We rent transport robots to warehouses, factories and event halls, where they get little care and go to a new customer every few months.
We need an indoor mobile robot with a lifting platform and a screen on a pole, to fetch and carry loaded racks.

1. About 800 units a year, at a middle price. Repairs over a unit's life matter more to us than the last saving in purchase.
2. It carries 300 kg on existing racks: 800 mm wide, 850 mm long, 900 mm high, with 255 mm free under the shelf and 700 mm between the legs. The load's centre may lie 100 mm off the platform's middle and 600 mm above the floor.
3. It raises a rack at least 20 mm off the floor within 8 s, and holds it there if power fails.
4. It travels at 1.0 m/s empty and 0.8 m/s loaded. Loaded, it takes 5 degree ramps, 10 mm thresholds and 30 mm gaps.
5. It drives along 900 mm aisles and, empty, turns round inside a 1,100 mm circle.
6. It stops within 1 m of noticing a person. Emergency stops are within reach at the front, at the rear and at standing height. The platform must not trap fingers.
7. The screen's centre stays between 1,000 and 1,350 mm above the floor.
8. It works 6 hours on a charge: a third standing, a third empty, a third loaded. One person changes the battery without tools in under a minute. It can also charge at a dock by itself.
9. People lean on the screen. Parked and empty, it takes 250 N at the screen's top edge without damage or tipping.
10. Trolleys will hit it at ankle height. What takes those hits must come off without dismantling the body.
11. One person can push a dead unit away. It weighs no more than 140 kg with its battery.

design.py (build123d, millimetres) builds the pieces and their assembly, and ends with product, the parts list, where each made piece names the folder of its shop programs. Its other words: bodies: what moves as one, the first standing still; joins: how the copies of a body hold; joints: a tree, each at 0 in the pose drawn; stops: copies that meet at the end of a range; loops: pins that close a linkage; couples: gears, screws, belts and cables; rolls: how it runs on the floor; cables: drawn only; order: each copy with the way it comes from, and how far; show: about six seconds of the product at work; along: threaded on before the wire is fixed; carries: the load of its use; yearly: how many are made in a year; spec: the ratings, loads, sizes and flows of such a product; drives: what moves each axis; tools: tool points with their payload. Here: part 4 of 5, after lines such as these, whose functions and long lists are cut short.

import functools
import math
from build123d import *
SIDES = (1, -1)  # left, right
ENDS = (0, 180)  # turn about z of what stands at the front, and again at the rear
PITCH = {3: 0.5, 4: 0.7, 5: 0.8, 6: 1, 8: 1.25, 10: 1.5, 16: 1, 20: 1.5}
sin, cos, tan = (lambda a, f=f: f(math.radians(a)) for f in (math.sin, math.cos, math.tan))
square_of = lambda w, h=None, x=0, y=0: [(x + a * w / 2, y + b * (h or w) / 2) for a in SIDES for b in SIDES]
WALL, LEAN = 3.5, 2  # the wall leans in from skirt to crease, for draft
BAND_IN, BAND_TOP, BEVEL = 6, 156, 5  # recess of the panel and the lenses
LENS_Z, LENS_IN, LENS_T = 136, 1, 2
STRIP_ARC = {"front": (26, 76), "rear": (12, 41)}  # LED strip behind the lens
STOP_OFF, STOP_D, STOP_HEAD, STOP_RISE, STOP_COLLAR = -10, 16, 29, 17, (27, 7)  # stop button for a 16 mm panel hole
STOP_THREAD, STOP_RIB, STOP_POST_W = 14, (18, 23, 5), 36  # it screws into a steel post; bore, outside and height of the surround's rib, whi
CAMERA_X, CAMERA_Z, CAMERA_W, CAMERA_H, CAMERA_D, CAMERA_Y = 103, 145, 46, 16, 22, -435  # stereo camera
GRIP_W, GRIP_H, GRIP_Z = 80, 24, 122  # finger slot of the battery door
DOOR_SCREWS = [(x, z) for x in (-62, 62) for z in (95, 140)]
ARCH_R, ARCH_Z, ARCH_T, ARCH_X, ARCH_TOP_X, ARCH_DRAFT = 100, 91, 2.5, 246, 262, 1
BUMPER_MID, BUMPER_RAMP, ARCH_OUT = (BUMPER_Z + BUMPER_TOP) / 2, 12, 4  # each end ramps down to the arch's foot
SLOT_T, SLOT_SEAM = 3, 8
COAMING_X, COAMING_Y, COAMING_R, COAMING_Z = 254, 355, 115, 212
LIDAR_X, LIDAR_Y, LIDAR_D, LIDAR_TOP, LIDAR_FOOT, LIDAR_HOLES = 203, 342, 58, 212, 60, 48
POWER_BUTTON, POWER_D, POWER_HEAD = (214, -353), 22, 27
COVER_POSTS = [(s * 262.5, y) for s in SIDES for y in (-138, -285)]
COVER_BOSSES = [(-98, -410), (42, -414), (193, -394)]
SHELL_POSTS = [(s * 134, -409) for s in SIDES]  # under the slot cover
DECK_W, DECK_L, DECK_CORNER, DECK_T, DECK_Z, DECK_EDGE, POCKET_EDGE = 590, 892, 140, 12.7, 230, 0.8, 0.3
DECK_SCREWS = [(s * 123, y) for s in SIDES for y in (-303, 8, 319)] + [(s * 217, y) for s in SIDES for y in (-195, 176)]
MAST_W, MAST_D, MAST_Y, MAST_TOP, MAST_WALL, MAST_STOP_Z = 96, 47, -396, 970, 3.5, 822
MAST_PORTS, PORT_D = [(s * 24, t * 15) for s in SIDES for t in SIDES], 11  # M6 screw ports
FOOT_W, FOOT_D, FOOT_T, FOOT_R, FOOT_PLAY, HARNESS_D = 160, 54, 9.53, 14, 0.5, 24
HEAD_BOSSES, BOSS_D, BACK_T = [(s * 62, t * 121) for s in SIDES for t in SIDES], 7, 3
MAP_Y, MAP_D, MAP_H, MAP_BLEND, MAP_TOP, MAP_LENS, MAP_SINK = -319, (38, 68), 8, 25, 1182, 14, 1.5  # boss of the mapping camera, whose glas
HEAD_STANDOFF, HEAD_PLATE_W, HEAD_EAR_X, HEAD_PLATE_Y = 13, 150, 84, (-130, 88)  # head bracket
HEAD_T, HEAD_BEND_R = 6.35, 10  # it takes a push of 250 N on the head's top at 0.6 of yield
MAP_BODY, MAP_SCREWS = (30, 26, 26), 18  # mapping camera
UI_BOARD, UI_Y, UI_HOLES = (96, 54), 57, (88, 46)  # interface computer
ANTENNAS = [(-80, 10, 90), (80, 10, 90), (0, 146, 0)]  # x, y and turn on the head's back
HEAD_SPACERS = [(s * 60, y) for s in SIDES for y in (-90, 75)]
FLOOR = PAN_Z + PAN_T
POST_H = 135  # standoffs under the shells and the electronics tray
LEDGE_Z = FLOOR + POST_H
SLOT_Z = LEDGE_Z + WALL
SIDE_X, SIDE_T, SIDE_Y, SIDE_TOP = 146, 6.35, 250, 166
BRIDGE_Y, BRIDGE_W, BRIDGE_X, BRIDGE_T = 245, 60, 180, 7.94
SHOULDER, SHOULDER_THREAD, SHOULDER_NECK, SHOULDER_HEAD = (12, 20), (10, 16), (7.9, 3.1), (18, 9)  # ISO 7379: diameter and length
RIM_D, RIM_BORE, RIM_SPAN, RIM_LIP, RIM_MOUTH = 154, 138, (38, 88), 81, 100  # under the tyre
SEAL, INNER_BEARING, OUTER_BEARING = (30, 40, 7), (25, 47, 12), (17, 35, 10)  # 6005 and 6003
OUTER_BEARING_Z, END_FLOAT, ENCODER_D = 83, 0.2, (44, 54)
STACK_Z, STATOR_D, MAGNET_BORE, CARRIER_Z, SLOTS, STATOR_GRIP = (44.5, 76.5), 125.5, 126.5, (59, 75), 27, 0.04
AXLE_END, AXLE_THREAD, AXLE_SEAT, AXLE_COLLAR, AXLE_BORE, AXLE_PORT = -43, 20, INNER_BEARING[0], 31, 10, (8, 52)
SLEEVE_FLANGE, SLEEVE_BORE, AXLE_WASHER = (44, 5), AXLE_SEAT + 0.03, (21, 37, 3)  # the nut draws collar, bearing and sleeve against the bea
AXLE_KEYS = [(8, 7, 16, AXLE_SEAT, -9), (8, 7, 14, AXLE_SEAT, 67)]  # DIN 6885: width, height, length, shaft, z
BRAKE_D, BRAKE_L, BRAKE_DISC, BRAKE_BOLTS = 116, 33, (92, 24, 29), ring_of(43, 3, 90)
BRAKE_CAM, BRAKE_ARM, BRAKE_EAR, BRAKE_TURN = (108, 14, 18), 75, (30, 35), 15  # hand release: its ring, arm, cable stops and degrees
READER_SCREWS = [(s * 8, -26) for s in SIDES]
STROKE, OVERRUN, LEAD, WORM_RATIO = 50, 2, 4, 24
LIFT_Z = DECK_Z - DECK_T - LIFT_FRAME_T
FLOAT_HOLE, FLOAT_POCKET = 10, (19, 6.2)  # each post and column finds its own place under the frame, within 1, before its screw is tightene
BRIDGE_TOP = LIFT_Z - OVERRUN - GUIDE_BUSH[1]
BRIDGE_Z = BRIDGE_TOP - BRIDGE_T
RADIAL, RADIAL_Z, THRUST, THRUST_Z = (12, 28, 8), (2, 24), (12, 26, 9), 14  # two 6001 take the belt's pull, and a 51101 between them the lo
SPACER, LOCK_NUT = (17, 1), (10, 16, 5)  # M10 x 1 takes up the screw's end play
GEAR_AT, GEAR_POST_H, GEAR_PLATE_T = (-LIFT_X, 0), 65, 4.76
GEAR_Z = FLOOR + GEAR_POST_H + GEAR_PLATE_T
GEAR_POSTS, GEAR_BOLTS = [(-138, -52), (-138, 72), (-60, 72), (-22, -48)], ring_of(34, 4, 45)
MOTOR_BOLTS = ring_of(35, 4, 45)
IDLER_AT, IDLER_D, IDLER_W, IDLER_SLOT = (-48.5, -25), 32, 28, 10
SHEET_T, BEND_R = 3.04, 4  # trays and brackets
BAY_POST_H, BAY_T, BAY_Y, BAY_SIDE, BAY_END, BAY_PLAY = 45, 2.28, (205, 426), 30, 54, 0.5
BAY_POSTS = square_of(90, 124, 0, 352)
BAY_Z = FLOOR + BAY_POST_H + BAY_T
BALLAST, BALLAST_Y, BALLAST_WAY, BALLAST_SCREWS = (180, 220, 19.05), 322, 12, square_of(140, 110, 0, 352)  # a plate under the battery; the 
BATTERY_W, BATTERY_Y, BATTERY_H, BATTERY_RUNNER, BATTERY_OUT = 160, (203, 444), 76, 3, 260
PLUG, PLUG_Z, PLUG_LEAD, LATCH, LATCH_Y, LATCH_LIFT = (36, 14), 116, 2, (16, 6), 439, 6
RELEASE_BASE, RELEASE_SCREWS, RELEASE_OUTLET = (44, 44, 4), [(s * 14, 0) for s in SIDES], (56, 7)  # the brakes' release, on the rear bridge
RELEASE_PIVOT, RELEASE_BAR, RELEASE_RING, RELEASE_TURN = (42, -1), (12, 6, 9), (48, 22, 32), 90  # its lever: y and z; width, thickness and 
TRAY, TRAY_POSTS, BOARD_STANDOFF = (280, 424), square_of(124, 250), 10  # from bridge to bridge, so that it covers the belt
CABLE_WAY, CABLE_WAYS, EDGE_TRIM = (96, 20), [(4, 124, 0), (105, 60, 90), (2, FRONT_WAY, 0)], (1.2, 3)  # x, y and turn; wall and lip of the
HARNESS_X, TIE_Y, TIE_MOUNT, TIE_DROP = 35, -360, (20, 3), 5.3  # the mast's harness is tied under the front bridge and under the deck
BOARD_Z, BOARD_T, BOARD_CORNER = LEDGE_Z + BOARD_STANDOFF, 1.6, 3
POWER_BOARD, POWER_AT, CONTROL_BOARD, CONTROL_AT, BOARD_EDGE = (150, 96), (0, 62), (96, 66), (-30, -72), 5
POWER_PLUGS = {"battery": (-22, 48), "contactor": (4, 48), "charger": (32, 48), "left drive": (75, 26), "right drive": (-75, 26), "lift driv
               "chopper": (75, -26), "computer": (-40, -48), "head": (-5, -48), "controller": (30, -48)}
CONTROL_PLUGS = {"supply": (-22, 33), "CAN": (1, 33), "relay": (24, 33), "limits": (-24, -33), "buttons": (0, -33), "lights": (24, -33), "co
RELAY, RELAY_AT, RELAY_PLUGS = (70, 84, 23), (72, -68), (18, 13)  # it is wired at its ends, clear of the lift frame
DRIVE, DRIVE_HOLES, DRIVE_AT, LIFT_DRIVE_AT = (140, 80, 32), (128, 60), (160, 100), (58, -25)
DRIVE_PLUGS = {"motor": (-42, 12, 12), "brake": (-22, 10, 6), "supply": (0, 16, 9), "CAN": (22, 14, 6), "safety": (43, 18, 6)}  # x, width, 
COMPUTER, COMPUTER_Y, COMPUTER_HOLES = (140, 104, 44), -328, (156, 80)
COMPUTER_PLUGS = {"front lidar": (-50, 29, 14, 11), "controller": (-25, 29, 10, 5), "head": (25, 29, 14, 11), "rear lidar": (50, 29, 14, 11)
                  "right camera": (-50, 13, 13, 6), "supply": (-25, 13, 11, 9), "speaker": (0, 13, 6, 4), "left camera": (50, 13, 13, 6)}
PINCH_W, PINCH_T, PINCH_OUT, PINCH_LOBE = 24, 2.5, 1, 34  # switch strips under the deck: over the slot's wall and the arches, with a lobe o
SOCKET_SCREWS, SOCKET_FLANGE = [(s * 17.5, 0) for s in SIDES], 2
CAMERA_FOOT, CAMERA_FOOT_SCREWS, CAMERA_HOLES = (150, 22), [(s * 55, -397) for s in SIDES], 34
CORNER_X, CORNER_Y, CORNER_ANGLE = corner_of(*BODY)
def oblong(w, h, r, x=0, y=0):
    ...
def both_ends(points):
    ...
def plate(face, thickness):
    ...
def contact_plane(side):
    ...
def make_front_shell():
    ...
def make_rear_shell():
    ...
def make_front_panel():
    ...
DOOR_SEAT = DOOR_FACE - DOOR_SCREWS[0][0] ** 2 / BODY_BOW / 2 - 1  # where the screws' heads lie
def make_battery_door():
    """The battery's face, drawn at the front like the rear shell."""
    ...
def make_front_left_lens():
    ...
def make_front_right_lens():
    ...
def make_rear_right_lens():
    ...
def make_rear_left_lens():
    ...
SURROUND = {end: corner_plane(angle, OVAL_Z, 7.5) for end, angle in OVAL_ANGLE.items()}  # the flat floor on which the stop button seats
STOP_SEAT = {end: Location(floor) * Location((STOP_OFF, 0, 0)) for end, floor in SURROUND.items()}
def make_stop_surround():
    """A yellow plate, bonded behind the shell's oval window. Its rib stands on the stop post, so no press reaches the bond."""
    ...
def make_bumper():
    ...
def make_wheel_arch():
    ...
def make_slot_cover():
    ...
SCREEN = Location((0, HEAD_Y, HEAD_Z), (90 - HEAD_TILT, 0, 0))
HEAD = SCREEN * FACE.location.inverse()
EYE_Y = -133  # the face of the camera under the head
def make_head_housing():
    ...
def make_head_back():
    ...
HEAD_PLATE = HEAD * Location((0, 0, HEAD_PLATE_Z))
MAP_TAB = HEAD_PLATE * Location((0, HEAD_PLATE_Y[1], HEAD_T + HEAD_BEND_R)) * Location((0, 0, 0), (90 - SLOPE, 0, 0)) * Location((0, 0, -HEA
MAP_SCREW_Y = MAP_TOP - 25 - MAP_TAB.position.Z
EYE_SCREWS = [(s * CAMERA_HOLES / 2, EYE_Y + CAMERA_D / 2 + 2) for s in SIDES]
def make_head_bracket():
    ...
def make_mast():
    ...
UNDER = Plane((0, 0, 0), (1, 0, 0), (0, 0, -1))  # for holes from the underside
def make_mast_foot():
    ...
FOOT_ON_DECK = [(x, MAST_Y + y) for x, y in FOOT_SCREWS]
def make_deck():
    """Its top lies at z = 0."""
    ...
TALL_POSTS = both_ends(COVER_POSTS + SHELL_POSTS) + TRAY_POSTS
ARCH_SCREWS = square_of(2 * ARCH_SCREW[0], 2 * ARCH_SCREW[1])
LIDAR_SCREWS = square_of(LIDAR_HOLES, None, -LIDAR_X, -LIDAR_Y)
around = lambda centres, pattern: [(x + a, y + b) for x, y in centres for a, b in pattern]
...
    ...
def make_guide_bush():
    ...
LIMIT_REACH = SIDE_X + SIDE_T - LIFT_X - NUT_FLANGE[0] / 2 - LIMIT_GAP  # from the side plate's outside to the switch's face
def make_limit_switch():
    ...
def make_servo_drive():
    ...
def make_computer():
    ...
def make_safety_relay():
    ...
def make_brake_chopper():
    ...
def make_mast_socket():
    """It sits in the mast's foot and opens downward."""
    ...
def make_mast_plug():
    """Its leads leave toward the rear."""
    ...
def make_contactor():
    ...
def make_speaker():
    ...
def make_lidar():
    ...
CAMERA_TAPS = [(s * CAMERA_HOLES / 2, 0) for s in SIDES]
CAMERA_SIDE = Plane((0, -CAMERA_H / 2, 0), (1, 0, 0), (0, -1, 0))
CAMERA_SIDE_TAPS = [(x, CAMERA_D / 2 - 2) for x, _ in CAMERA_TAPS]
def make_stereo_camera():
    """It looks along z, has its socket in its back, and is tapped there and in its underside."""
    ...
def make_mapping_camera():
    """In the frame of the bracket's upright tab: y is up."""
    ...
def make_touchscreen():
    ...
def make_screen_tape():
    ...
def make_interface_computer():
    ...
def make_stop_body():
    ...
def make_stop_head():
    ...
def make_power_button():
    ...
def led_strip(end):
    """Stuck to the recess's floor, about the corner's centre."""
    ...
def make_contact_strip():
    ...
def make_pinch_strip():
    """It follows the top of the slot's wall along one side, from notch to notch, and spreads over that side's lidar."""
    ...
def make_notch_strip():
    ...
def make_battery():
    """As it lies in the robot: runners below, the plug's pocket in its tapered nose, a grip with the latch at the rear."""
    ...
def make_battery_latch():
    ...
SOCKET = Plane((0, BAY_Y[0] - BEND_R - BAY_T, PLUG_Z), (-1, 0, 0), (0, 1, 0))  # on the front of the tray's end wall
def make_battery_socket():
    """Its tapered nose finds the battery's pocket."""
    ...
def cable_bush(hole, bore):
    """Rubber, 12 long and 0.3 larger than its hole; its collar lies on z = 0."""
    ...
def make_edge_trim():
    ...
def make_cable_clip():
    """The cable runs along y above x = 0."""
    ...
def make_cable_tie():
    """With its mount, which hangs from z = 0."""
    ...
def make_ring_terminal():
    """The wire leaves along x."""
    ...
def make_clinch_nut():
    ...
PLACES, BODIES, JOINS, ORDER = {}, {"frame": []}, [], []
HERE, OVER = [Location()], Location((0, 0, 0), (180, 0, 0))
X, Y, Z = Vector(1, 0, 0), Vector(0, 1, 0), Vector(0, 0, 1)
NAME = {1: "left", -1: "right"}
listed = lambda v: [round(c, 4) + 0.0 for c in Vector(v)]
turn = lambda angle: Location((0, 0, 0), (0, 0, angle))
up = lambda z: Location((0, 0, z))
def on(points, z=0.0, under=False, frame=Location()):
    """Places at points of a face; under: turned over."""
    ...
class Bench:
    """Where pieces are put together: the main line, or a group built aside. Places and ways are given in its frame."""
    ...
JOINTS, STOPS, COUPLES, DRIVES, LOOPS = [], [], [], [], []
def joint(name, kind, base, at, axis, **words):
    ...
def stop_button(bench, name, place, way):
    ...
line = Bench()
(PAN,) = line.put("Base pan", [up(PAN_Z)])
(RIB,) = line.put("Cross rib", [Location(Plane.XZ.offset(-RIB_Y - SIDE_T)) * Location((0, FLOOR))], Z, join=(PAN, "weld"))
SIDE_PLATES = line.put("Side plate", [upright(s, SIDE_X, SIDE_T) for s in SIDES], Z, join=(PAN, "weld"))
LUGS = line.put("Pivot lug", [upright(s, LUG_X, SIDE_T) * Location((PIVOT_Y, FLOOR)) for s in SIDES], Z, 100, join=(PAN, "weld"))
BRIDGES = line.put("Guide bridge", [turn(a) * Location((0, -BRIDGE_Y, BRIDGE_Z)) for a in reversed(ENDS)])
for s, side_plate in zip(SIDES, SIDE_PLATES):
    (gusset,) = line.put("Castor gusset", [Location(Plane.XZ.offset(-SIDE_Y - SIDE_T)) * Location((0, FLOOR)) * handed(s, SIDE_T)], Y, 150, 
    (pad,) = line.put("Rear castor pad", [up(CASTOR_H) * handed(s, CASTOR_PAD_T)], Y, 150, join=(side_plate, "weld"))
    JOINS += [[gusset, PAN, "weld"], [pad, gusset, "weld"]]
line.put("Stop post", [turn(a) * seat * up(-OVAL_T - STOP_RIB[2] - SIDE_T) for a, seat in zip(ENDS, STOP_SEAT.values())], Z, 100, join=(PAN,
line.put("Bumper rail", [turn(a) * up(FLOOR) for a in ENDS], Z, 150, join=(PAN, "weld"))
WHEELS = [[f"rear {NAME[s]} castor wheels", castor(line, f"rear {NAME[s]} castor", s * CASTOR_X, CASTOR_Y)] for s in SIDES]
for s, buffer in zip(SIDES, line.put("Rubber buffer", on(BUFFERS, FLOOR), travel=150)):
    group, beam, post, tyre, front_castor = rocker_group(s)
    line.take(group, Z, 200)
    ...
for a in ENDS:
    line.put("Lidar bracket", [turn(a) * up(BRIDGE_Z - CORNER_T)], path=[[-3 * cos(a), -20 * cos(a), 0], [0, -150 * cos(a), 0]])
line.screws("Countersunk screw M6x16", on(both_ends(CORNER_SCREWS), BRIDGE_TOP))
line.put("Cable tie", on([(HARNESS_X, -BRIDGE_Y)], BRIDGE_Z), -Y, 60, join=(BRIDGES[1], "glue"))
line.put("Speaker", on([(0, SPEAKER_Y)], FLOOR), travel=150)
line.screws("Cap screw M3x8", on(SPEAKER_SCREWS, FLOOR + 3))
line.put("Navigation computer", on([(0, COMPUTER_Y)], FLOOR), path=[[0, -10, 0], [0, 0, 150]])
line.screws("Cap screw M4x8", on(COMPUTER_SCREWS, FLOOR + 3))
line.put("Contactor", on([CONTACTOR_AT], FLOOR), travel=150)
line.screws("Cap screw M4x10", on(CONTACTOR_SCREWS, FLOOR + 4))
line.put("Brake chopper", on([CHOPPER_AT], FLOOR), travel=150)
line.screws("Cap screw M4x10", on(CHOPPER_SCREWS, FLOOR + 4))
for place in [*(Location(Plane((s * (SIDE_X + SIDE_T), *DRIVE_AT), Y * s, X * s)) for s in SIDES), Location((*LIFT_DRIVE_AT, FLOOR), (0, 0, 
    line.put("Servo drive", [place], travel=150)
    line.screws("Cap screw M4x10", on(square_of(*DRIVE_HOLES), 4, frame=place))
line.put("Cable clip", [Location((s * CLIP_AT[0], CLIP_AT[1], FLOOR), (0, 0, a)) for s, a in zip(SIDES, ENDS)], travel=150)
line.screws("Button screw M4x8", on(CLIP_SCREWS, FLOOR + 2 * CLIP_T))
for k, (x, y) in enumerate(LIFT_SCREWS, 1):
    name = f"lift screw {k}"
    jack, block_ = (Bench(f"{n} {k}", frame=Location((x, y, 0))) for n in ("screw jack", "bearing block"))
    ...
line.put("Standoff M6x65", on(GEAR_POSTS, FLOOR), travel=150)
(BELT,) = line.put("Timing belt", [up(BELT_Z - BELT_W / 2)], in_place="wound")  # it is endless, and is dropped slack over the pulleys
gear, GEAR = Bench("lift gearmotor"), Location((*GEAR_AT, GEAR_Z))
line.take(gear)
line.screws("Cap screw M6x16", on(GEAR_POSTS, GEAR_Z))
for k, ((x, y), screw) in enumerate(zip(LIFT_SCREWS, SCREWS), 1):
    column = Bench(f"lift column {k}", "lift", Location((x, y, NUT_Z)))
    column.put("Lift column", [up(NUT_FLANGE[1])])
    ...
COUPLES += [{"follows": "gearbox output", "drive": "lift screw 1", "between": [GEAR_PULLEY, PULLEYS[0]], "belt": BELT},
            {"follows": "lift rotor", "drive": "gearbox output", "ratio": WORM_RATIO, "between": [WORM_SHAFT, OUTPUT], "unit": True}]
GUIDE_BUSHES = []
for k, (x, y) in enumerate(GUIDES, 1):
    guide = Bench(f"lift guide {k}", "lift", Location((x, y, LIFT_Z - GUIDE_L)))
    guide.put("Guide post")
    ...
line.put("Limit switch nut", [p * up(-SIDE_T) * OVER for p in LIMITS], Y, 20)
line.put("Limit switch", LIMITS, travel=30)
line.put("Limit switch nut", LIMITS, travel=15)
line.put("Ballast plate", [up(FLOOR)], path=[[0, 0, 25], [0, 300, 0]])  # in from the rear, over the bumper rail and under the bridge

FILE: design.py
line.screws("Countersunk screw M6x25", on(BALLAST_SCREWS, FLOOR + BALLAST[2]))
line.put("Standoff M4x45", on(BAY_POSTS, FLOOR), travel=150)
bay = Bench("battery bay")
bay.put("Battery tray", [up(BAY_Z - BAY_T)])
bay.put("Battery socket", [Location(SOCKET)], -Y)
bay.screws("Button screw M3x8", on([(x, 0) for x, _ in PLUG_SCREWS], BAY_T, frame=Location(SOCKET)))
line.take(bay, Y, 300)
line.screws("Button screw M4x10", on(BAY_POSTS, BAY_Z))
line.put("Standoff M4x135", on(TALL_POSTS, FLOOR))

tray = Bench("electronics tray")
(TRAY_PLATE,) = tray.put("Electronics tray", [up(LEDGE_Z)])
tray.put("Clinch standoff M3x10", on(BOARD_POSTS, LEDGE_Z), -Z, join=(TRAY_PLATE, "press"))  # clinch parts lock by the sheet flowing into their groove
tray.put("Clinch nut M3", on(RELAY_SCREWS, LEDGE_Z, True), -Z, join=(TRAY_PLATE, "press"))
tray.put("Edge trim", [Location((x, y, LEDGE_Z + SHEET_T), (0, 0, a)) for x, y, a in CABLE_WAYS], join=(TRAY_PLATE, "glue"))
tray.put("Power board", on([POWER_AT], BOARD_Z))
tray.put("Controller board", on([CONTROL_AT], BOARD_Z))
tray.screws("Cap screw M3x8", on(BOARD_POSTS, BOARD_Z + BOARD_T))
tray.put("Safety relay", on([RELAY_AT], LEDGE_Z + SHEET_T))
tray.screws("Cap screw M3x8", on(RELAY_SCREWS, LEDGE_Z + SHEET_T + 3))
line.take(tray, Z, 80)
line.screws("Button screw M4x10", on(TRAY_POSTS, LEDGE_Z + SHEET_T))

eyes = Bench("front cameras")
eyes.put("Camera bracket", [up(FLOOR)])
CAMERAS = [Location(Plane((s * CAMERA_X, CAMERA_Y + CAMERA_D, CAMERA_Z), X, -Y)) for s in SIDES]
eyes.put("Stereo camera", CAMERAS)
eyes.screws("Cap screw M3x8", [p for camera in CAMERAS for p in on(CAMERA_TAPS, -SHEET_T, True, camera)])
line.take(eyes)
line.screws("Cap screw M4x8", on(CAMERA_FOOT_SCREWS, FLOOR + SHEET_T))
line.put("Lidar", on(both_ends([(-LIDAR_X, -LIDAR_Y)]), BRIDGE_Z))
line.screws("Cap screw M3x10", on(both_ends(LIDAR_SCREWS), BRIDGE_Z + 4))

line.unit([("Battery", Location(), "battery"), ("Battery latch", Location(), "battery latch")], Y, 300)
joint("battery", "slide", "frame", (0, BATTERY_Y[1], BAY_Z), Y, range=[0, BATTERY_OUT], comes_out=True, after={"battery latch": LATCH_LIFT})
joint("battery latch", "slide", "battery", (0, LATCH_Y, GRIP_Z), Z, range=[0, LATCH_LIFT], holds_by="hand")  # the pack's own spring holds it down

# With the battery out, one lever opens both brakes and stays set, so that the dead robot can be pushed. The battery cannot go in until it is stowed.
RELEASE = Location((0, BRIDGE_Y, BRIDGE_TOP))
RELEASE_ARM = RELEASE * Location((0, *RELEASE_PIVOT))
BASE, LEVER = line.unit([("Release base", RELEASE, None), ("Release lever", RELEASE_ARM, "brake release")], Z, 60)
line.screws("Cap screw M5x10", on(RELEASE_SCREWS, RELEASE_BASE[2], frame=RELEASE))
joint("brake release", "hinge", "frame", RELEASE_ARM.position, -X, range=[0, RELEASE_TURN], after={"battery latch": LATCH_LIFT, "battery": BATTERY_OUT}, holds_by=[BASE, LEVER])  # its catch lies inside the base
STOPS += [{"joint": "brake release", "at": at, "between": [LEVER, BASE]} for at in (0, RELEASE_TURN)]

COUPLES += [{"follows": f"{NAME[s]} brake lever", "drive": "brake release", "ratio": BRAKE_TURN / RELEASE_TURN, "cable": True} for s in SIDES]

# Covers
TERMINAL = up(-WALL - 1.6 - 5.2) * OVER * turn(-90)
for s, a in zip(SIDES, ENDS):
    line.put("Wheel arch", [turn(a)], X * s, 100)
line.screws("Button screw M4x8", on(ARCH_SCREWS, FLOOR + ARCH_T + 0.05))
for end, a in zip(("front", "rear"), ENDS):
    out, title = turn(a).position + Y * -cos(a), end.title()
    (carrier,) = line.put("Bumper carrier", [turn(a) * up(BUMPER_MID)], out, 360)
    line.screws("Countersunk screw M4x8", [turn(a) * up(BUMPER_MID) * Location(p) for p in CARRIER_SINKS])
    line.put("Contact strip", [turn(a)], out, 360, join=(carrier, "glue"))
    line.put("Bumper", [turn(a)], out, 360, join=(carrier, "snap"))
    half = Bench(f"{end} shell", frame=turn(a))
    (skin,) = half.put(f"{title} shell")
    for s in SIDES:
        a0, a1 = STRIP_ARC[end]
        way = Vector(s * sin((a0 + a1) / 2), -cos((a0 + a1) / 2))
        strip = Location((s * CORNER_X, -CORNER_Y, (LENS_Z + BAND_TOP) / 2), (0, 0, (a0 if s > 0 else -a1) - 90))
        half.put(f"{title} LED strip", [strip], way, 30, join=(skin, "glue"))
        half.put(f"{title} {NAME[s if end == 'front' else -s]} lens", HERE, way, 30, join=(skin, "glue"))
    half.put("Stop surround", [Location(SURROUND[end])], -SURROUND[end].z_dir, join=(skin, "glue"))
    if end == "front":
        half.put("Front panel", HERE, -Y, join=(skin, "glue"))
    else:
        contacts = [Location(contact_plane(s)) for s in SIDES]
        half.put("Charging contact", contacts)
        half.put("Washer M6", [p * up(-WALL) * OVER for p in contacts])
        half.put("Nut M6", [p * up(-WALL - 1.6) * OVER for p in contacts])
        half.put("Ring terminal", [p * TERMINAL for p in contacts])  # between two nuts, so that no plastic lies in its clamp
        half.put("Nut M6", [p * TERMINAL * up(0.8) for p in contacts])
    line.take(half, out, 480)
    line.screws("Countersunk screw M4x10", on(SHELL_POSTS, SLOT_Z, frame=turn(a)))
    stop_button(line, f"{end} stop button", turn(a) * STOP_SEAT[end], Plane(turn(a) * STOP_SEAT[end]).z_dir)
for end, a in zip(("front", "rear"), ENDS):
    cover = Bench(f"{end} slot cover", frame=turn(a))
    cover.put("Slot cover")
    cover.put("Push button", on([POWER_BUTTON], SLOT_Z + SLOT_T))  # either one switches the robot on
    cover.put("Push button nut", on([POWER_BUTTON], SLOT_Z, True))
    line.take(cover, Z, 80)
    line.screws("Button screw M4x16", on(COVER_POSTS, SLOT_Z + SLOT_T, frame=turn(a)))
    line.screws("Tapping screw 3.5x13", on(COVER_BOSSES, SLOT_Z + SLOT_T, frame=turn(a)))
line.body = "battery"
line.put("Battery door", [turn(180)], Y)
line.screws("Button screw M4x12", on(DOOR_SCREWS, DOOR_SEAT, frame=turn(180) * Location(Plane.XZ)))

# Deck, mast and head: they rise with the lift
line.body = "lift"
(LIFT_FRAME,) = line.put("Lift frame", [up(LIFT_Z)])
STOPS += [{"joint": "lift", "at": -OVERRUN, "between": [LIFT_FRAME, bush]} for bush in GUIDE_BUSHES]
# The frame lies on the four bushes while the posts are tightened; each column is then screwed up against it, and tightened in turn.
line.put("Washer M8", on(FLOATING, DECK_Z - DECK_T - FLOAT_POCKET[1]), travel=15)
line.screws("Button screw M8x16", on(FLOATING, DECK_Z - DECK_T - FLOAT_POCKET[1] + 1.6))
top = Bench("deck", "lift")
(DECK,) = top.put("Deck", [up(DECK_Z)])
top.put("Cable tie", on([(0, TIE_Y)], DECK_Z - DECK_T), -Z, join=(DECK, "glue"))
top.put("Pinch strip", [turn(a) * up(DECK_Z - DECK_T - PINCH_T) for a in ENDS], -Z, join=(DECK, "glue"))
top.put("Rear pinch strip", on([(0, COAMING_Y + PINCH_OUT)], DECK_Z - DECK_T - PINCH_T), -Z, join=(DECK, "glue"))
line.take(top, Z, 50)
line.screws("Countersunk screw M6x20", on(DECK_SCREWS, DECK_Z))
mast = Bench("mast", "lift", Location((0, MAST_Y, DECK_Z)))
mast.put("Mast foot", [up(-FOOT_T)])
(MAST_SOCKET,) = mast.put("Mast socket")
mast.screws("Cap screw M3x8", on(SOCKET_SCREWS, SOCKET_FLANGE))
mast.put("Mast")
mast.screws("Countersunk screw M6x25", on(MAST_PORTS, -FOOT_T, True))
stop_button(mast, "mast stop button", Location(Plane((0, -MAST_D / 2, MAST_STOP_Z - DECK_Z), X, -Y)), -Y)
line.take(mast, Z, 50)
line.screws("Countersunk screw M6x20", on(FOOT_ON_DECK, DECK_Z))
line.put("Mast plug", on([(0, MAST_Y)], DECK_Z - FOOT_T), join=(MAST_SOCKET, "press"), path=[[0, 0, -26], [0, -90, 0]])
line.put("Front pinch strip", on([(0, -COAMING_Y - PINCH_OUT)], LIFT_Z - PINCH_T), join=(LIFT_FRAME, "glue"), path=[[0, 0, -3], [0, -120, 0]])  # it closes the harness's slot

FACING = Plane(HEAD).z_dir
(BACK,) = line.put("Head back", travel=120)
line.put("Antenna", [HEAD * Location((x, y, 0), (0, 0, a)) for x, y, a in ANTENNAS], join=(BACK, "glue"))
inside = Bench("head bracket", "lift", HEAD_PLATE)
(BRACKET,) = inside.put("Head bracket")
inside.put("Harness bush", [HEAD_PLATE.inverse() * Location((0, MAST_Y + 2, MAST_TOP + HEAD_T))], travel=20, join=(BRACKET, "press"))
inside.put("Clinch standoff M4x13", on(HEAD_SPACERS, HEAD_T, True), Z, join=(BRACKET, "press"))
inside.put("Clinch standoff M3x10", on(square_of(*UI_HOLES, 0, UI_Y)), -Z, join=(BRACKET, "press"))
inside.put("Stereo camera", [Location(Plane((0, EYE_Y + CAMERA_D, HEAD_T + CAMERA_H / 2), X, -Y))], Z)
inside.screws("Cap screw M3x10", on(EYE_SCREWS, 0, True))
inside.frame = MAP_TAB
inside.put("Mapping camera", HERE, -Z)
inside.screws("Cap screw M3x12", on([(s * MAP_SCREWS / 2, MAP_SCREW_Y) for s in SIDES], HEAD_T))
line.take(inside, Z, 150)
line.screws("Cap screw M6x20", on(around([(0, MAST_Y)], MAST_PORTS), MAST_TOP + HEAD_T))
line.screws("Button screw M4x10", on(HEAD_SPACERS, -BACK_T, True, HEAD))
line.put("Interface computer", on([(0, UI_Y)], BOARD_STANDOFF, frame=HEAD_PLATE))
line.screws("Cap screw M3x8", on(square_of(*UI_HOLES, 0, UI_Y), BOARD_STANDOFF + BOARD_T, frame=HEAD_PLATE))
face = Bench("head housing", "lift")
(HOUSING,) = face.put("Head housing", [HEAD])
(TAPE,) = face.put("Screen tape", [SCREEN], join=(HOUSING, "glue"))
face.put("Touchscreen", [SCREEN], join=(TAPE, "glue"))
face.put("Camera glass", [Location((0, MAP_Y, MAP_TOP - MAP_SINK - 2))], join=(HOUSING, "glue"))
line.take(face, FACING, 100)
line.screws("Tapping screw 3.5x13", on(HEAD_BOSSES, -BACK_T, True, HEAD))


if __name__ == "__main__":
    assembly = Compound(children=[
        *[place * make_base_pan() for place in PLACES["Base pan"]],  # Base pan
        *[place * make_cross_rib() for place in PLACES["Cross rib"]],  # Cross rib
        *[place * make_side_plate() for place in PLACES["Side plate"]],  # Side plate
        *[place * make_pivot_lug() for place in PLACES["Pivot lug"]],  # Pivot lug
        *[place * make_guide_bridge() for place in PLACES["Guide bridge"]],  # Guide bridge
        *[place * make_castor_pad() for place in PLACES["Castor pad"]],  # Castor pad
        *[place * make_rear_castor_pad() for place in PLACES["Rear castor pad"]],  # Rear castor pad
        *[place * make_castor_gusset() for place in PLACES["Castor gusset"]],  # Castor gusset
        *[place * make_stop_post() for place in PLACES["Stop post"]],  # Stop post
        *[place * make_bumper_rail() for place in PLACES["Bumper rail"]],  # Bumper rail
        *[place * make_castor_plate() for place in PLACES["Castor plate"]],  # Castor plate
        *[place * make_castor_fork() for place in PLACES["Castor fork"]],  # Castor fork
        *[place * make_castor_wheels() for place in PLACES["Castor wheels"]],  # Castor wheels
        *[place * make_rubber_buffer() for place in PLACES["Rubber buffer"]],  # Rubber buffer
        *[place * make_rocker_beam() for place in PLACES["Rocker beam"]],  # Rocker beam
        *[place * make_pivot_tube() for place in PLACES["Pivot tube"]],  # Pivot tube
        *[place * make_buffer_post() for place in PLACES["Buffer post"]],  # Buffer post
        *[place * make_pivot_bush() for place in PLACES["Pivot bush"]],  # Pivot bush
        *[place * make_axle() for place in PLACES["Axle"]],  # Axle
        *[place * parallel_key(*AXLE_KEYS[1][:3]) for place in PLACES["Stator key"]],  # Stator key
        *[place * make_stator_core() for place in PLACES["Stator core"]],  # Stator core
        *[place * make_stator_winding() for place in PLACES["Stator winding"]],  # Stator winding
        *[place * make_encoder_reader() for place in PLACES["Encoder reader"]],  # Encoder reader
        *[place * make_inner_lid() for place in PLACES["Inner lid"]],  # Inner lid
        *[place * bearing_ring(INNER_BEARING, False) for place in PLACES["Bearing 6005 inner ring"]],  # Bearing 6005 inner ring
        *[place * bearing_ring(INNER_BEARING, True) for place in PLACES["Bearing 6005 outer ring"]],  # Bearing 6005 outer ring
        *[place * ring(SEAL[0], SEAL[1] + 0.2, 0, SEAL[2]) for place in PLACES["Shaft seal"]],  # Shaft seal
        *[place * make_axle_sleeve() for place in PLACES["Axle sleeve"]],  # Axle sleeve
        *[place * make_rim() for place in PLACES["Rim"]],  # Rim
        *[place * ring(MAGNET_BORE, RIM_BORE - 0.1, STACK_Z[0] - 1, STACK_Z[1] + 1) for place in PLACES["Magnet ring"]],  # Magnet ring
        *[place * make_tyre() for place in PLACES["Tyre"]],  # Tyre
        *[place * make_outer_lid() for place in PLACES["Outer lid"]],  # Outer lid
        *[place * bearing_ring(OUTER_BEARING, False) for place in PLACES["Bearing 6003 inner ring"]],  # Bearing 6003 inner ring
        *[place * bearing_ring(OUTER_BEARING, True) for place in PLACES["Bearing 6003 outer ring"]],  # Bearing 6003 outer ring
        *[place * ring(ENCODER_D[0] + 0.1, ENCODER_D[1], 0, 4) for place in PLACES["Encoder ring"]],  # Encoder ring
        *[place * make_brake_body() for place in PLACES["Brake body"]],  # Brake body
        *[place * make_brake_lever() for place in PLACES["Brake lever"]],  # Brake lever
        *[place * make_brake_disc() for place in PLACES["Brake disc"]],  # Brake disc
        *[place * parallel_key(*AXLE_KEYS[0][:3]) for place in PLACES["Axle key"]],  # Axle key
        *[place * ring(*AXLE_WASHER[:2], 0, AXLE_WASHER[2]) for place in PLACES["Washer M20"]],  # Washer M20
        *[place * hex_nut(AXLE_THREAD, 30, 18) for place in PLACES["Axle nut"]],  # Axle nut
        *[place * cable_bush(AXLE_BORE, 6.1) for place in PLACES["Axle cable bush"]],  # Axle cable bush
        *[place * make_pivot_pin() for place in PLACES["Pivot pin"]],  # Pivot pin
        *[place * make_strut_tube() for place in PLACES["Strut tube"]],  # Strut tube
        *[place * make_strut_rod() for place in PLACES["Strut rod"]],  # Strut rod
        *[place * make_shoulder_screw() for place in PLACES["Shoulder screw"]],  # Shoulder screw
        *[place * hex_nut(10, 16, 8.4) for place in PLACES["Shoulder screw nut"]],  # Shoulder screw nut
        *[place * make_buffer_bracket() for place in PLACES["Buffer bracket"]],  # Buffer bracket
        *[place * make_lidar_bracket() for place in PLACES["Lidar bracket"]],  # Lidar bracket
        *[place * make_cable_tie() for place in PLACES["Cable tie"]],  # Cable tie
        *[place * make_speaker() for place in PLACES["Speaker"]],  # Speaker
        *[place * make_computer() for place in PLACES["Navigation computer"]],  # Navigation computer
        *[place * make_contactor() for place in PLACES["Contactor"]],  # Contactor
        *[place * make_brake_chopper() for place in PLACES["Brake chopper"]],  # Brake chopper
        *[place * make_servo_drive() for place in PLACES["Servo drive"]],  # Servo drive
        *[place * make_cable_clip() for place in PLACES["Cable clip"]],  # Cable clip
        *[place * make_lead_screw() for place in PLACES["Lead screw"]],  # Lead screw
        *[place * parallel_key(*SCREW_KEY) for place in PLACES["Pulley key"]],  # Pulley key
        *[place * make_pulley() for place in PLACES["Pulley"]],  # Pulley
        *[place * make_bearing_block() for place in PLACES["Bearing block"]],  # Bearing block
        *[place * bearing_ring(RADIAL, False) for place in PLACES["Bearing 6001 inner ring"]],  # Bearing 6001 inner ring
        *[place * bearing_ring(RADIAL, True) for place in PLACES["Bearing 6001 outer ring"]],  # Bearing 6001 outer ring
        *[place * ring(THRUST[0] + 1, THRUST[1], 0, 2.7) for place in PLACES["Thrust bearing housing washer"]],  # Thrust bearing housing washer
        *[place * ring(*THRUST[:2], 2.7, THRUST[2]) for place in PLACES["Thrust bearing shaft washer"]],  # Thrust bearing shaft washer
        *[place * ring(RADIAL[0] + 0.05, SPACER[0], 0, SPACER[1]) for place in PLACES["Spacer ring"]],  # Spacer ring
        *[place * make_lock_nut() for place in PLACES["Lock nut"]],  # Lock nut
        *[place * standoff(6, 10, GEAR_POST_H) for place in PLACES["Standoff M6x65"]],  # Standoff M6x65
        *[place * make_belt() for place in PLACES["Timing belt"]],  # Timing belt
        *[place * make_gearbox_plate() for place in PLACES["Gearbox plate"]],  # Gearbox plate
        *[place * make_gearbox_housing() for place in PLACES["Gearbox housing"]],  # Gearbox housing
        *[place * make_gearbox_output() for place in PLACES["Gearbox output"]],  # Gearbox output
        *[place * make_gearbox_worm() for place in PLACES["Gearbox worm"]],  # Gearbox worm
        *[place * make_motor_case() for place in PLACES["Lift motor case"]],  # Lift motor case
        *[place * make_motor_rotor() for place in PLACES["Lift motor rotor"]],  # Lift motor rotor
        *[place * make_idler_stud() for place in PLACES["Idler stud"]],  # Idler stud
        *[place * ring(12.1, IDLER_D, 0, IDLER_W) for place in PLACES["Idler roller"]],  # Idler roller
        *[place * make_idler_slide() for place in PLACES["Idler slide"]],  # Idler slide
        *[place * ring(8.4, 16, 0, 1.6) for place in PLACES["Washer M8"]],  # Washer M8
        *[place * hex_nut(4, 7, 3.2) for place in PLACES["Nut M4"]],  # Nut M4
        *[place * make_lift_column() for place in PLACES["Lift column"]],  # Lift column
        *[place * make_lift_nut() for place in PLACES["Lift nut"]],  # Lift nut
        *[place * make_guide_post() for place in PLACES["Guide post"]],  # Guide post
        *[place * make_guide_stop() for place in PLACES["Guide stop"]],  # Guide stop
        *[place * make_guide_bush() for place in PLACES["Guide bush"]],  # Guide bush
        *[place * hex_nut(8, 13, 4) for place in PLACES["Limit switch nut"]],  # Limit switch nut
        *[place * make_limit_switch() for place in PLACES["Limit switch"]],  # Limit switch
        *[place * make_ballast_plate() for place in PLACES["Ballast plate"]],  # Ballast plate
        *[place * standoff(4, 7, BAY_POST_H) for place in PLACES["Standoff M4x45"]],  # Standoff M4x45
        *[place * make_battery_tray() for place in PLACES["Battery tray"]],  # Battery tray
        *[place * make_battery_socket() for place in PLACES["Battery socket"]],  # Battery socket
        *[place * standoff(4, 8, POST_H) for place in PLACES["Standoff M4x135"]],  # Standoff M4x135
        *[place * make_electronics_tray() for place in PLACES["Electronics tray"]],  # Electronics tray
        *[place * clinch_standoff(3, BOARD_STANDOFF) for place in PLACES["Clinch standoff M3x10"]],  # Clinch standoff M3x10
        *[place * make_clinch_nut() for place in PLACES["Clinch nut M3"]],  # Clinch nut M3
        *[place * make_edge_trim() for place in PLACES["Edge trim"]],  # Edge trim
        *[place * make_power_board() for place in PLACES["Power board"]],  # Power board
        *[place * make_controller_board() for place in PLACES["Controller board"]],  # Controller board
        *[place * make_safety_relay() for place in PLACES["Safety relay"]],  # Safety relay
        *[place * make_camera_bracket() for place in PLACES["Camera bracket"]],  # Camera bracket
        *[place * make_stereo_camera() for place in PLACES["Stereo camera"]],  # Stereo camera
        *[place * make_lidar() for place in PLACES["Lidar"]],  # Lidar
        *[place * make_battery() for place in PLACES["Battery"]],  # Battery
        *[place * make_battery_latch() for place in PLACES["Battery latch"]],  # Battery latch
        *[place * make_release_base() for place in PLACES["Release base"]],  # Release base
        *[place * make_release_lever() for place in PLACES["Release lever"]],  # Release lever
        *[place * make_wheel_arch() for place in PLACES["Wheel arch"]],  # Wheel arch
        *[place * make_bumper_carrier() for place in PLACES["Bumper carrier"]],  # Bumper carrier
        *[place * make_contact_strip() for place in PLACES["Contact strip"]],  # Contact strip
        *[place * make_bumper() for place in PLACES["Bumper"]],  # Bumper
        *[place * make_front_shell() for place in PLACES["Front shell"]],  # Front shell
        *[place * led_strip("front") for place in PLACES["Front LED strip"]],  # Front LED strip
        *[place * make_front_left_lens() for place in PLACES["Front left lens"]],  # Front left lens
        *[place * make_front_right_lens() for place in PLACES["Front right lens"]],  # Front right lens
        *[place * make_stop_surround() for place in PLACES["Stop surround"]],  # Stop surround
        *[place * make_stop_body() for place in PLACES["Stop button body"]],  # Stop button body
        *[place * make_stop_head() for place in PLACES["Stop button head"]],  # Stop button head
        *[place * make_front_panel() for place in PLACES["Front panel"]],  # Front panel
        *[place * make_rear_shell() for place in PLACES["Rear shell"]],  # Rear shell
        *[place * led_strip("rear") for place in PLACES["Rear LED strip"]],  # Rear LED strip
        *[place * make_rear_right_lens() for place in PLACES["Rear right lens"]],  # Rear right lens
        *[place * make_rear_left_lens() for place in PLACES["Rear left lens"]],  # Rear left lens
        *[place * make_charging_contact() for place in PLACES["Charging contact"]],  # Charging contact
        *[place * ring(6.4, 12, 0, 1.6) for place in PLACES["Washer M6"]],  # Washer M6
        *[place * hex_nut(6, 10, 5.2) for place in PLACES["Nut M6"]],  # Nut M6
        *[place * make_ring_terminal() for place in PLACES["Ring terminal"]],  # Ring terminal
        *[place * make_slot_cover() for place in PLACES["Slot cover"]],  # Slot cover
        *[place * make_power_button() for place in PLACES["Push button"]],  # Push button
        *[place * hex_nut(POWER_D, 25, 3) for place in PLACES["Push button nut"]],  # Push button nut
        *[place * make_battery_door() for place in PLACES["Battery door"]],  # Battery door
        *[place * make_lift_frame() for place in PLACES["Lift frame"]],  # Lift frame
        *[place * make_deck() for place in PLACES["Deck"]],  # Deck

        *[place * make_pinch_strip() for place in PLACES["Pinch strip"]],  # Pinch strip
        *[place * make_notch_strip() for place in PLACES["Rear pinch strip"]],  # Rear pinch strip
        *[place * make_notch_strip() for place in PLACES["Front pinch strip"]],  # Front pinch strip
        *[place * make_mast_foot() for place in PLACES["Mast foot"]],  # Mast foot
        *[place * make_mast_socket() for place in PLACES["Mast socket"]],  # Mast socket
        *[place * make_mast_plug() for place in PLACES["Mast plug"]],  # Mast plug
        *[place * cable_bush(HARNESS_D, 20) for place in PLACES["Harness bush"]],  # Harness bush
        *[place * make_mast() for place in PLACES["Mast"]],  # Mast
        *[place * make_head_back() for place in PLACES["Head back"]],  # Head back
        *[place * plate(oblong(60, 10, 1), 1) for place in PLACES["Antenna"]],  # Antenna
        *[place * make_head_bracket() for place in PLACES["Head bracket"]],  # Head bracket
        *[place * clinch_standoff(4, HEAD_STANDOFF) for place in PLACES["Clinch standoff M4x13"]],  # Clinch standoff M4x13
        *[place * make_mapping_camera() for place in PLACES["Mapping camera"]],  # Mapping camera
        *[place * make_interface_computer() for place in PLACES["Interface computer"]],  # Interface computer
        *[place * make_head_housing() for place in PLACES["Head housing"]],  # Head housing
        *[place * make_screen_tape() for place in PLACES["Screen tape"]],  # Screen tape
        *[place * make_touchscreen() for place in PLACES["Touchscreen"]],  # Touchscreen
        *[place * plate(Face(Wire.make_circle(MAP_LENS / 2 - 0.05)), 2) for place in PLACES["Camera glass"]],  # Camera glass
        *[place * cap_screw(8, 12) for place in PLACES["Cap screw M8x12"]],  # Cap screw M8x12
        *[place * cap_screw(3, 8) for place in PLACES["Cap screw M3x8"]],  # Cap screw M3x8
        *[place * cap_screw(4, 12) for place in PLACES["Cap screw M4x12"]],  # Cap screw M4x12
        *[place * sunk_screw(4, 10) for place in PLACES["Countersunk screw M4x10"]],  # Countersunk screw M4x10
        *[place * cap_screw(6, 30) for place in PLACES["Cap screw M6x30"]],  # Cap screw M6x30
        *[place * button_screw(4, 10) for place in PLACES["Button screw M4x10"]],  # Button screw M4x10
        *[place * cap_screw(6, 16) for place in PLACES["Cap screw M6x16"]],  # Cap screw M6x16
        *[place * cap_screw(4, 8) for place in PLACES["Cap screw M4x8"]],  # Cap screw M4x8
        *[place * cap_screw(4, 10) for place in PLACES["Cap screw M4x10"]],  # Cap screw M4x10
        *[place * button_screw(4, 8) for place in PLACES["Button screw M4x8"]],  # Button screw M4x8
        *[place * set_screw(4, 10) for place in PLACES["Set screw M4x10"]],  # Set screw M4x10
        *[place * button_screw(5, 12) for place in PLACES["Button screw M5x12"]],  # Button screw M5x12
        *[place * cap_screw(4, 16) for place in PLACES["Cap screw M4x16"]],  # Cap screw M4x16
        *[place * cap_screw(8, 20) for place in PLACES["Cap screw M8x20"]],  # Cap screw M8x20
        *[place * button_screw(5, 20) for place in PLACES["Button screw M5x20"]],  # Button screw M5x20
        *[place * cap_screw(8, 16) for place in PLACES["Cap screw M8x16"]],  # Cap screw M8x16
        *[place * cap_screw(5, 16) for place in PLACES["Cap screw M5x16"]],  # Cap screw M5x16
        *[place * cap_screw(5, 10) for place in PLACES["Cap screw M5x10"]],  # Cap screw M5x10
        *[place * button_screw(3, 8) for place in PLACES["Button screw M3x8"]],  # Button screw M3x8
        *[place * cap_screw(3, 10) for place in PLACES["Cap screw M3x10"]],  # Cap screw M3x10
        *[place * button_screw(4, 16) for place in PLACES["Button screw M4x16"]],  # Button screw M4x16
        *[place * tapping_screw(13) for place in PLACES["Tapping screw 3.5x13"]],  # Tapping screw 3.5x13
        *[place * button_screw(4, 12) for place in PLACES["Button screw M4x12"]],  # Button screw M4x12
        *[place * sunk_screw(4, 8) for place in PLACES["Countersunk screw M4x8"]],  # Countersunk screw M4x8
        *[place * sunk_screw(6, 16) for place in PLACES["Countersunk screw M6x16"]],  # Countersunk screw M6x16
        *[place * button_screw(8, 16) for place in PLACES["Button screw M8x16"]],  # Button screw M8x16
        *[place * sunk_screw(6, 20) for place in PLACES["Countersunk screw M6x20"]],  # Countersunk screw M6x20
        *[place * sunk_screw(6, 25) for place in PLACES["Countersunk screw M6x25"]],  # Countersunk screw M6x25
        *[place * cap_screw(3, 12) for place in PLACES["Cap screw M3x12"]],  # Cap screw M3x12
        *[place * cap_screw(6, 20) for place in PLACES["Cap screw M6x20"]],  # Cap screw M6x20
    ])

# ---------------------------------------------------------------- product

STEEL, ALLOY, FRAME_PAINT, BLACK = "mild steel S235", "aluminium 6061-T6", "black paint", "#1c1c1e plastic"
MADE = {
    **dict.fromkeys(["Front shell", "Rear shell"], ("ABS", "#ececec plastic")),
    **dict.fromkeys(["Front left lens", "Front right lens", "Rear left lens", "Rear right lens"], ("PC", "#10e0e8 plastic")),
    **dict.fromkeys(["Front panel", "Battery door"], ("PC", "#3a3a3c plastic")),
    **dict.fromkeys(["Slot cover", "Wheel arch"], ("ABS", BLACK)),
    **dict.fromkeys(["Head housing", "Head back"], ("ABS", "#d2d2d2 plastic")),
    "Stop surround": ("ABS", "#e6dc28 plastic"), "Bumper": ("rubber EPDM", "black rubber"),
    "Base pan": ("structural steel S355", FRAME_PAINT), "Deck": (ALLOY, "#b0b0b0 paint"), "Mast foot": (ALLOY, "#b0b0b0 paint"), "Mast": ("aluminium 6063-T6", "#8e8e90 paint"),
    **dict.fromkeys(["Cross rib", "Side plate", "Pivot lug", "Guide bridge", "Castor pad", "Rear castor pad", "Castor gusset", "Stop post", "Bumper rail", "Rocker beam", "Pivot tube", "Lift frame"], (STEEL, FRAME_PAINT)),
    **dict.fromkeys(["Ballast plate", "Buffer bracket", "Lidar bracket", "Gearbox plate", "Battery tray", "Camera bracket", "Guide stop", "Buffer post"], (STEEL, "zinc steel")),
    **dict.fromkeys(["Head bracket", "Electronics tray"], ("aluminium 5052-H32", "aluminium")),
    **dict.fromkeys(["Rim", "Inner lid", "Outer lid"], (ALLOY, "#2c2c2e paint")),
    **dict.fromkeys(["Bearing block", "Lift column"], (ALLOY, "aluminium")),
    **dict.fromkeys(["Bumper carrier", "Idler slide"], ("aluminium 6063-T6", "aluminium")),
    **dict.fromkeys(["Axle", "Axle sleeve"], ("alloy steel 42CrMo4", "steel")), "Pivot pin": ("steel C45", "steel"), "Guide post": ("steel C45", "ground steel"),
    "Charging contact": ("brass C360", "nickel"), "Power board": ("FR4", "green plastic"), "Controller board": ("FR4", "green plastic"),
}
STANDARD = {"Cap screw": "ISO4762", "Countersunk screw": "ISO10642", "Button screw": "ISO7380", "Set screw": "ISO4026", "Tapping screw": "TAPPING",
            "Clinch standoff": "STANDOFF", "Clinch nut": "CLINCH", "Washer": "ISO7089", "Nut": "ISO4032"}


def thread(d, start, way, length, male=False, pitch=None):
    return {"male": male, "d": d, "pitch": pitch or PITCH[d], "from": listed(start), "to": listed(Vector(start) + Vector(way) * length)}


def tapped(points, d, z, depth, plane=Plane.XY):
    return [thread(d, plane.from_local_coords((x, y, z)), -plane.z_dir, depth) for x, y in points]


def bought(name, material, finish, grams, threads=None, **words):
    return {"bought": name, "material": material, "finish": finish, "grams": grams, **({"threads": threads} if threads else {}), **words}


def spacer(d, across, length, grams):
    return bought(f"male-female hexagon standoff M{d} x {length} + 6, {across} across flats, steel", "steel", "zinc steel", grams, [thread(d, (0, 0, 0), -Z, 6, True), *tapped([(0, 0)], d, length, 3 * d)])


def panel_nut(d, across, height, grams):
    return bought(f"thin panel nut M{d}x1, hexagon {across}, {height} thick, brass", "brass", "nickel", grams, [thread(d, (0, 0, 0), Z, height, pitch=1)])


def key(size, grams):
    return bought("parallel key DIN6885 A {} x {} x {}, steel C45".format(*size), "steel C45", "steel", grams)


HUB_MOTOR = "frameless outer-rotor brushless motor 48 V 400 W, 20 N m, stator 125.5 x 32, 27 slots, 15 pole pairs, with Hall sensors"
ENCODER = "off-axis magnetic ring encoder, 1024 lines, 5 V"
BRAKE = "slim spring-applied brake 24 V 20 W, 32 N m static, 24 N m sliding, with hand release for a Bowden cable"
STRUT = "damped lockable gas spring 10/22, stroke 20, 120 N, locks 3 kN both ways, with solenoid release 24 V 3 W"
RELEASE_NAME = "latching release lever for two Bowden cables, 20 mm of pull"
CASTOR = "twin-wheel swivel castor 75 mm, polyurethane, 200 kg"
JACK = "lead screw Tr18 x 4 with bronze flange nut, end machined"
GEARBOX_NAME = "worm gearbox reducer size 30, 24:1, 20 N m"
SERVO = "brushless servo motor 48 V 200 W, 0.64 N m, 3000 rpm, with encoder and holding brake"
IDLER = "belt idler 32 x 28 on ball bearings, with tapped stud"
THRUST_NAME = "single-direction thrust bearing 51101"
STOP = "emergency stop button 16 mm, two NC contacts, twist release, 24 V 3 A"
PACK = "lithium battery pack 48 V 17.5 Ah (13S5P, cells of 3.5 Ah), with protection board, thermistor, 40 A fuse and sprung latch"
BOUGHT = {
    **{f"Bearing {size} {part} ring": {"bought": f"BEARING {size}"} for size in (6001, 6003, 6005) for part in ("inner", "outer")},
    "Axle nut": {"bought": "ISO4032 M20x1.5"}, "Limit switch nut": {"bought": "ISO4035 M8x1"}, "Lock nut": {"bought": "ISO4035 M10x1"}, "Shoulder screw nut": {"bought": "ISO4032 M10"},
    "Stator core": bought(HUB_MOTOR, "electrical steel", "steel", 1620, tapped(READER_SCREWS, 3, CARRIER_Z[1], 6)),
    "Stator winding": bought(HUB_MOTOR, "copper", "copper", 660),
    "Magnet ring": bought(HUB_MOTOR, "steel and neodymium magnets", "nickel", 620),
    "Encoder reader": bought(ENCODER, "FR4", "black plastic", 4), "Encoder ring": bought(ENCODER, "ferrite on steel", "black plastic", 15),
    "Brake body": bought(BRAKE, "steel", "blackened steel", 1700, tapped([(x, -y) for x, y in BRAKE_BOLTS], 6, 0, 14, UNDER)),
    "Brake disc": bought(BRAKE, "steel with friction lining", "steel", 90), "Brake lever": bought(BRAKE, "steel", "zinc steel", 46),
    "Release base": bought(RELEASE_NAME, "zinc alloy", "black paint", 150), "Release lever": bought(RELEASE_NAME, "steel", "red paint", 50),
    "Strut tube": bought(STRUT, "steel", "black paint", 165), "Strut rod": bought(STRUT, "steel", "chrome", 130),
    "Shoulder screw": bought("shoulder screw 12 x 20, M10, ISO 7379, 12.9", "alloy steel 12.9", "blackened steel", 43,
                             [thread(SHOULDER_THREAD[0], (0, 0, -SHOULDER_NECK[1]), -Z, SHOULDER_THREAD[1] - SHOULDER_NECK[1], True)]),
    "Tyre": bought("solid rubber tyre 175 x 48, 180 kg", "rubber", "black rubber", 340),
    "Shaft seal": bought("radial lip seal DIN 3760 A 30 x 40 x 7, NBR", "rubber NBR", "black rubber", 8.5),
    "Stator key": key(AXLE_KEYS[1][:3], 5.4), "Axle key": key(AXLE_KEYS[0][:3], 6.3), "Pulley key": key(SCREW_KEY, 2.4),
    "Pivot bush": bought("PTFE-lined flanged plain bush ISO 3547, 20 x 23 x 16.5", "steel, bronze and PTFE", "bronze", 15.8),
    "Spacer ring": bought("hardened spacer ring 12 x 17 x 1", "spring steel", "ground steel", 0.9),
    "Rubber buffer": bought("polyurethane bump stop 20 x 20, 90 Shore A, stud M6 x 6, 2.5 kN", "polyurethane rubber", "black rubber", 14, [thread(6, (0, 0, 0), -Z, 6, True)]),
    "Castor plate": bought(CASTOR, "steel", "zinc steel", 350), "Castor fork": bought(CASTOR, "steel", "zinc steel", 280), "Castor wheels": bought(CASTOR, "polyurethane on iron", "#2a2a2a plastic", 520),
    "Lead screw": bought(JACK, "steel C45", "steel", 215, [thread(LOCK_NUT[0], (0, 0, SCREW_END), Z, SCREW_JOURNAL - SCREW_END, True, 1)]), "Lift nut": bought(JACK, "bronze", "bronze", 195),
    "Thrust bearing housing washer": bought(THRUST_NAME, "bearing steel 100Cr6", "ground steel", 8.1),
    "Thrust bearing shaft washer": bought(THRUST_NAME, "bearing steel 100Cr6", "ground steel", 13.9),
    "Pulley": bought("timing pulley HTD 5M, 30 teeth, for a 25 belt, bore 12 with keyway", "aluminium", "aluminium", 125, tapped([(0, 0)], 4, 0, 10, SET_SCREW)),
    "Timing belt": bought("timing belt HTD 1380-5M, 25 wide, endless, 276 teeth", "rubber", "black rubber", 140),
    "Idler stud": bought(IDLER, "steel", "steel", 30, tapped([(0, 0)], 8, GEAR_Z - GEAR_PLATE_T - IDLER_Z, 16)), "Idler roller": bought(IDLER, "steel", "steel", 125),
    "Gearbox housing": bought(GEARBOX_NAME, "aluminium", "grey paint", 950, tapped([(x, -y) for x, y in GEAR_BOLTS], 5, 0, 12, UNDER) + tapped(MOTOR_BOLTS, 4, 0, 12, WORM)),
    "Gearbox output": bought(GEARBOX_NAME, "steel and bronze", "bronze", 330), "Gearbox worm": bought(GEARBOX_NAME, "hardened steel", "steel", 110),
    "Lift motor case": bought(SERVO, "aluminium, steel and copper", "black paint", 1150), "Lift motor rotor": bought(SERVO, "steel", "steel", 380),
    "Guide bush": bought("self-lubricating flanged guide bush 20 x 32 x 47, with pilot, bronze", "bronze", "bronze", 275),
    "Axle cable bush": bought("slit push-in rubber cable bush 10 x 6, 12 long", "rubber", "black rubber", 1), "Harness bush": bought("push-in rubber cable bush 24 x 20, 12 long", "rubber", "black rubber", 3),
    "Edge trim": bought("self-adhesive rubber edge trim for 3 mm sheet, 215 long", "rubber", "black rubber", 3),
    "Cable clip": bought("nylon P-clip 6 mm, 10 wide, M4, black", "PA6", "black plastic", 0.65),
    "Cable tie": bought("cable tie 3.6 x 140 with adhesive mount 20 x 20, nylon", "PA6", "black plastic", 2),
    "Ring terminal": bought("insulated cable lug for an M6 stud, 2.5 mm2", "copper, tinned", "tin", 1.15),
    "Limit switch": bought("inductive proximity switch M8, 2 mm on all metals (factor 1), PNP, 24 V", "stainless steel", "stainless steel", 12, [thread(8, (0, 0, 8), -Z, LIMIT_REACH + 8, True, 1)]),
    "Standoff M6x65": spacer(6, 10, GEAR_POST_H, 41), "Standoff M4x45": spacer(4, 7, BAY_POST_H, 14), "Standoff M4x135": spacer(4, 8, POST_H, 58),
    "Servo drive": bought("servo drive 48 V, 20 A, 45 A peak, CAN, 24 V logic and brake supply, with two-channel safe stop 1, safe direction and safe torque off, and a chopped brake output", "aluminium", "black paint", 420),
    "Brake chopper": bought("braking chopper (shunt regulator) 57 V 12 A, with 4.7 ohm 100 W resistor", "aluminium", "aluminium", 190),
    "Mast socket": bought("keyed 12-pole flange socket 24 V 3 A, for a 24 hole", "PA6", "black plastic", 16),
    "Mast plug": bought("keyed 12-pole angled plug 24 V 3 A", "PA6", "black plastic", 14),
    "Pinch strip": bought("die-cut self-adhesive pressure strip 24 x 2.5, closes at 15 N, through type with a lead at each end", "rubber", "black rubber", 72),
    "Rear pinch strip": bought("self-adhesive pressure strip 160 x 24 x 2.5, closes at 15 N, through type with a lead at each end", "rubber", "black rubber", 11),
    "Front pinch strip": bought("self-adhesive pressure strip 160 x 24 x 2.5 on a steel back, closes at 15 N, 8.2 kilohm end resistor", "rubber", "black rubber", 30),
    "Navigation computer": bought("fanless navigation computer 24 V 35 W, with inertial unit, powered Ethernet, USB and 3.3 V serial ports", "aluminium", "aluminium", 800),
    "Interface computer": bought("single-board computer 12 V 8 W, with Wi-Fi, 4G and display port", "FR4", "green plastic", 45),
    "Safety relay": bought("configurable two-channel safety relay 24 V 3 W, with inputs for 8.2 kilohm edges, lidar fields and a watchdog pulse, and four safe outputs of 3 A with off-delay", "PA6", "yellow plastic", 180),
    "Contactor": bought("sealed DC contactor 48 V 50 A, coil 24 V 3 W", "PA6", "black plastic", 130),
    "Speaker": bought("speaker 50 mm, 8 ohm 3 W", "steel", "black paint", 55),
    "Lidar": bought("2D lidar, 270 degrees, 25 m, 24 V 3 W, Ethernet, with field output", "PC", "#141416 plastic", 170),
    "Stereo camera": bought("stereo depth camera, USB, 5 V 2 W", "aluminium", "#141416 plastic", 35, tapped(CAMERA_TAPS, 3, 0, 6, UNDER) + tapped(CAMERA_SIDE_TAPS, 3, 0, 6, CAMERA_SIDE)),
    "Mapping camera": bought("infrared mapping camera, USB, 5 V 1 W", "aluminium", "#141416 plastic", 35, tapped([(s * MAP_SCREWS / 2, MAP_SCREW_Y) for s in SIDES], 3, 0, 7)),
    "Camera glass": bought("window glass disc 13.9 x 2", "glass", "#303034 plastic", 0.8),
    "Touchscreen": bought("touchscreen 10.1 inch, 1280 x 800, 12 V 4 W, with cover glass", "glass", "#262628 plastic", 420),
    "Screen tape": bought("die-cut frame of double-sided acrylic foam tape, 0.8 thick", "foam", "black rubber", 4),
    "Antenna": bought("adhesive flat antenna 60 x 10", "FR4", "black plastic", 2),
    "Front LED strip": bought("flexible RGB LED strip 24 V 2 W, 125 long", "polyimide", "white plastic", 3),
    "Rear LED strip": bought("flexible RGB LED strip 24 V 1 W, 72 long", "polyimide", "white plastic", 2),
    "Contact strip": bought("safety edge switch strip, 12 x 7, 8.2 kilohm end resistor", "rubber", "black rubber", 90),
    "Stop button body": bought(STOP, "PA6", "#c8463c plastic", 14, [thread(STOP_D, (0, 0, 0), -Z, STOP_THREAD, True)]), "Stop button head": bought(STOP, "PC", "#dc5a50 plastic", 6),
    "Push button nut": panel_nut(POWER_D, 25, 3, 4),
    "Push button": bought("flat momentary push button 22 mm, 24 V 0.2 A", "aluminium", "#7a1616 plastic", 18, [thread(POWER_D, (0, 0, 0), -Z, 16, True, 1)]),
    "Battery": bought(PACK, "cells in an ABS case", "#303032 plastic", 4950, tapped(DOOR_SCREWS, 4, BATTERY_Y[1], 9, Plane((0, 0, 0), (-1, 0, 0), (0, 1, 0)))),
    "Battery latch": bought(PACK, "steel", "zinc steel", 45),
    "Battery socket": bought("keyed blind-mate battery connector 60 V 60 A, 2 power and 4 signal contacts", "PA6", "black plastic", 30, tapped([(x, 0) for x, _ in PLUG_SCREWS], 3, 0, 8)),
}


def piece(name):
    if name in MADE:
        return {"folder": name.lower().replace(" ", "_"), "material": MADE[name][0], "finish": MADE[name][1]}
    kind, _, size = name.rpartition(" ")
    return BOUGHT.get(name) or {"bought": f"{STANDARD[kind]} {size}", **({"finish": "zinc steel"} if kind == "Countersunk screw" else {})}


def cable(d, finish, *corners, body="frame"):
    """A cable along corners (x, y, z), rounded at each; a body's name among them holds for those that follow."""
    way = []
    for corner in corners:
        if isinstance(corner, str):
            body = corner
        else:
            way.append((body, Vector(corner)))
    through = [[way[0][0], listed(way[0][1]), listed((way[1][1] - way[0][1]).normalized())]]
    for k, ((_, a), (owner, p), (_, b)) in enumerate(zip(way, way[1:], way[2:])):
        into, out = p - a, b - p
        lead = min(5 * d * tan(into.get_angle(out) / 2) + d, into.length * (0.95 if k == 0 else 0.48), out.length * (0.95 if k == len(way) - 3 else 0.48))
        through += [[owner, listed(p + v.normalized() * s * lead), listed(v.normalized())] for v, s in ((into, -1), (out, 1))]
    through.append([way[-1][0], listed(way[-1][1]), listed((way[-1][1] - way[-2][1]).normalized())])
    return {"d": d, "finish": finish, "through": through}


def seen(frame, *points):
    return [(frame * Location(p)).position for p in points]


def plug(board_at, size, plugs, name, run, shift=0.0):
    """The mouth of a socket at a board's edge, and a point run further out."""
    x, y = plugs[name]
    out = Vector(x, 0).normalized() if abs(x) == size[0] / 2 else Vector(0, y).normalized()
    mouth = Vector(board_at[0] + x, board_at[1] + y, BOARD_Z + BOARD_T + 4) + out.cross(Z) * shift
    return mouth - out * 6, mouth + out * run


power = functools.partial(plug, POWER_AT, POWER_BOARD, POWER_PLUGS)
control = functools.partial(plug, CONTROL_AT, CONTROL_BOARD, CONTROL_PLUGS)
relay = lambda a, b, shift, run: [(RELAY_AT[0] + RELAY_PLUGS[0] * a + shift, RELAY_AT[1] + b * (RELAY[1] / 2 + y), LEDGE_Z + SHEET_T + RELAY_PLUGS[1]) for y in (-5, run)]
drive = lambda side, name, run: [(side * (SIDE_X + SIDE_T + DRIVE[2] + x), DRIVE_AT[0] + side * DRIVE_PLUGS[name][0], DRIVE_AT[1] + 22) for x in (run, -5)]
lift_drive = lambda name, run: [(LIFT_DRIVE_AT[0] - DRIVE_PLUGS[name][0], LIFT_DRIVE_AT[1] - 22, FLOOR + DRIVE[2] + z) for z in (run, -5)]
computer = lambda name, run: [(COMPUTER_PLUGS[name][0], COMPUTER_Y + COMPUTER[1] / 2 + y, FLOOR + COMPUTER_PLUGS[name][1]) for y in (run, -5)]
RED, DARK, SIGNAL = "red plastic", "black rubber", "grey plastic"
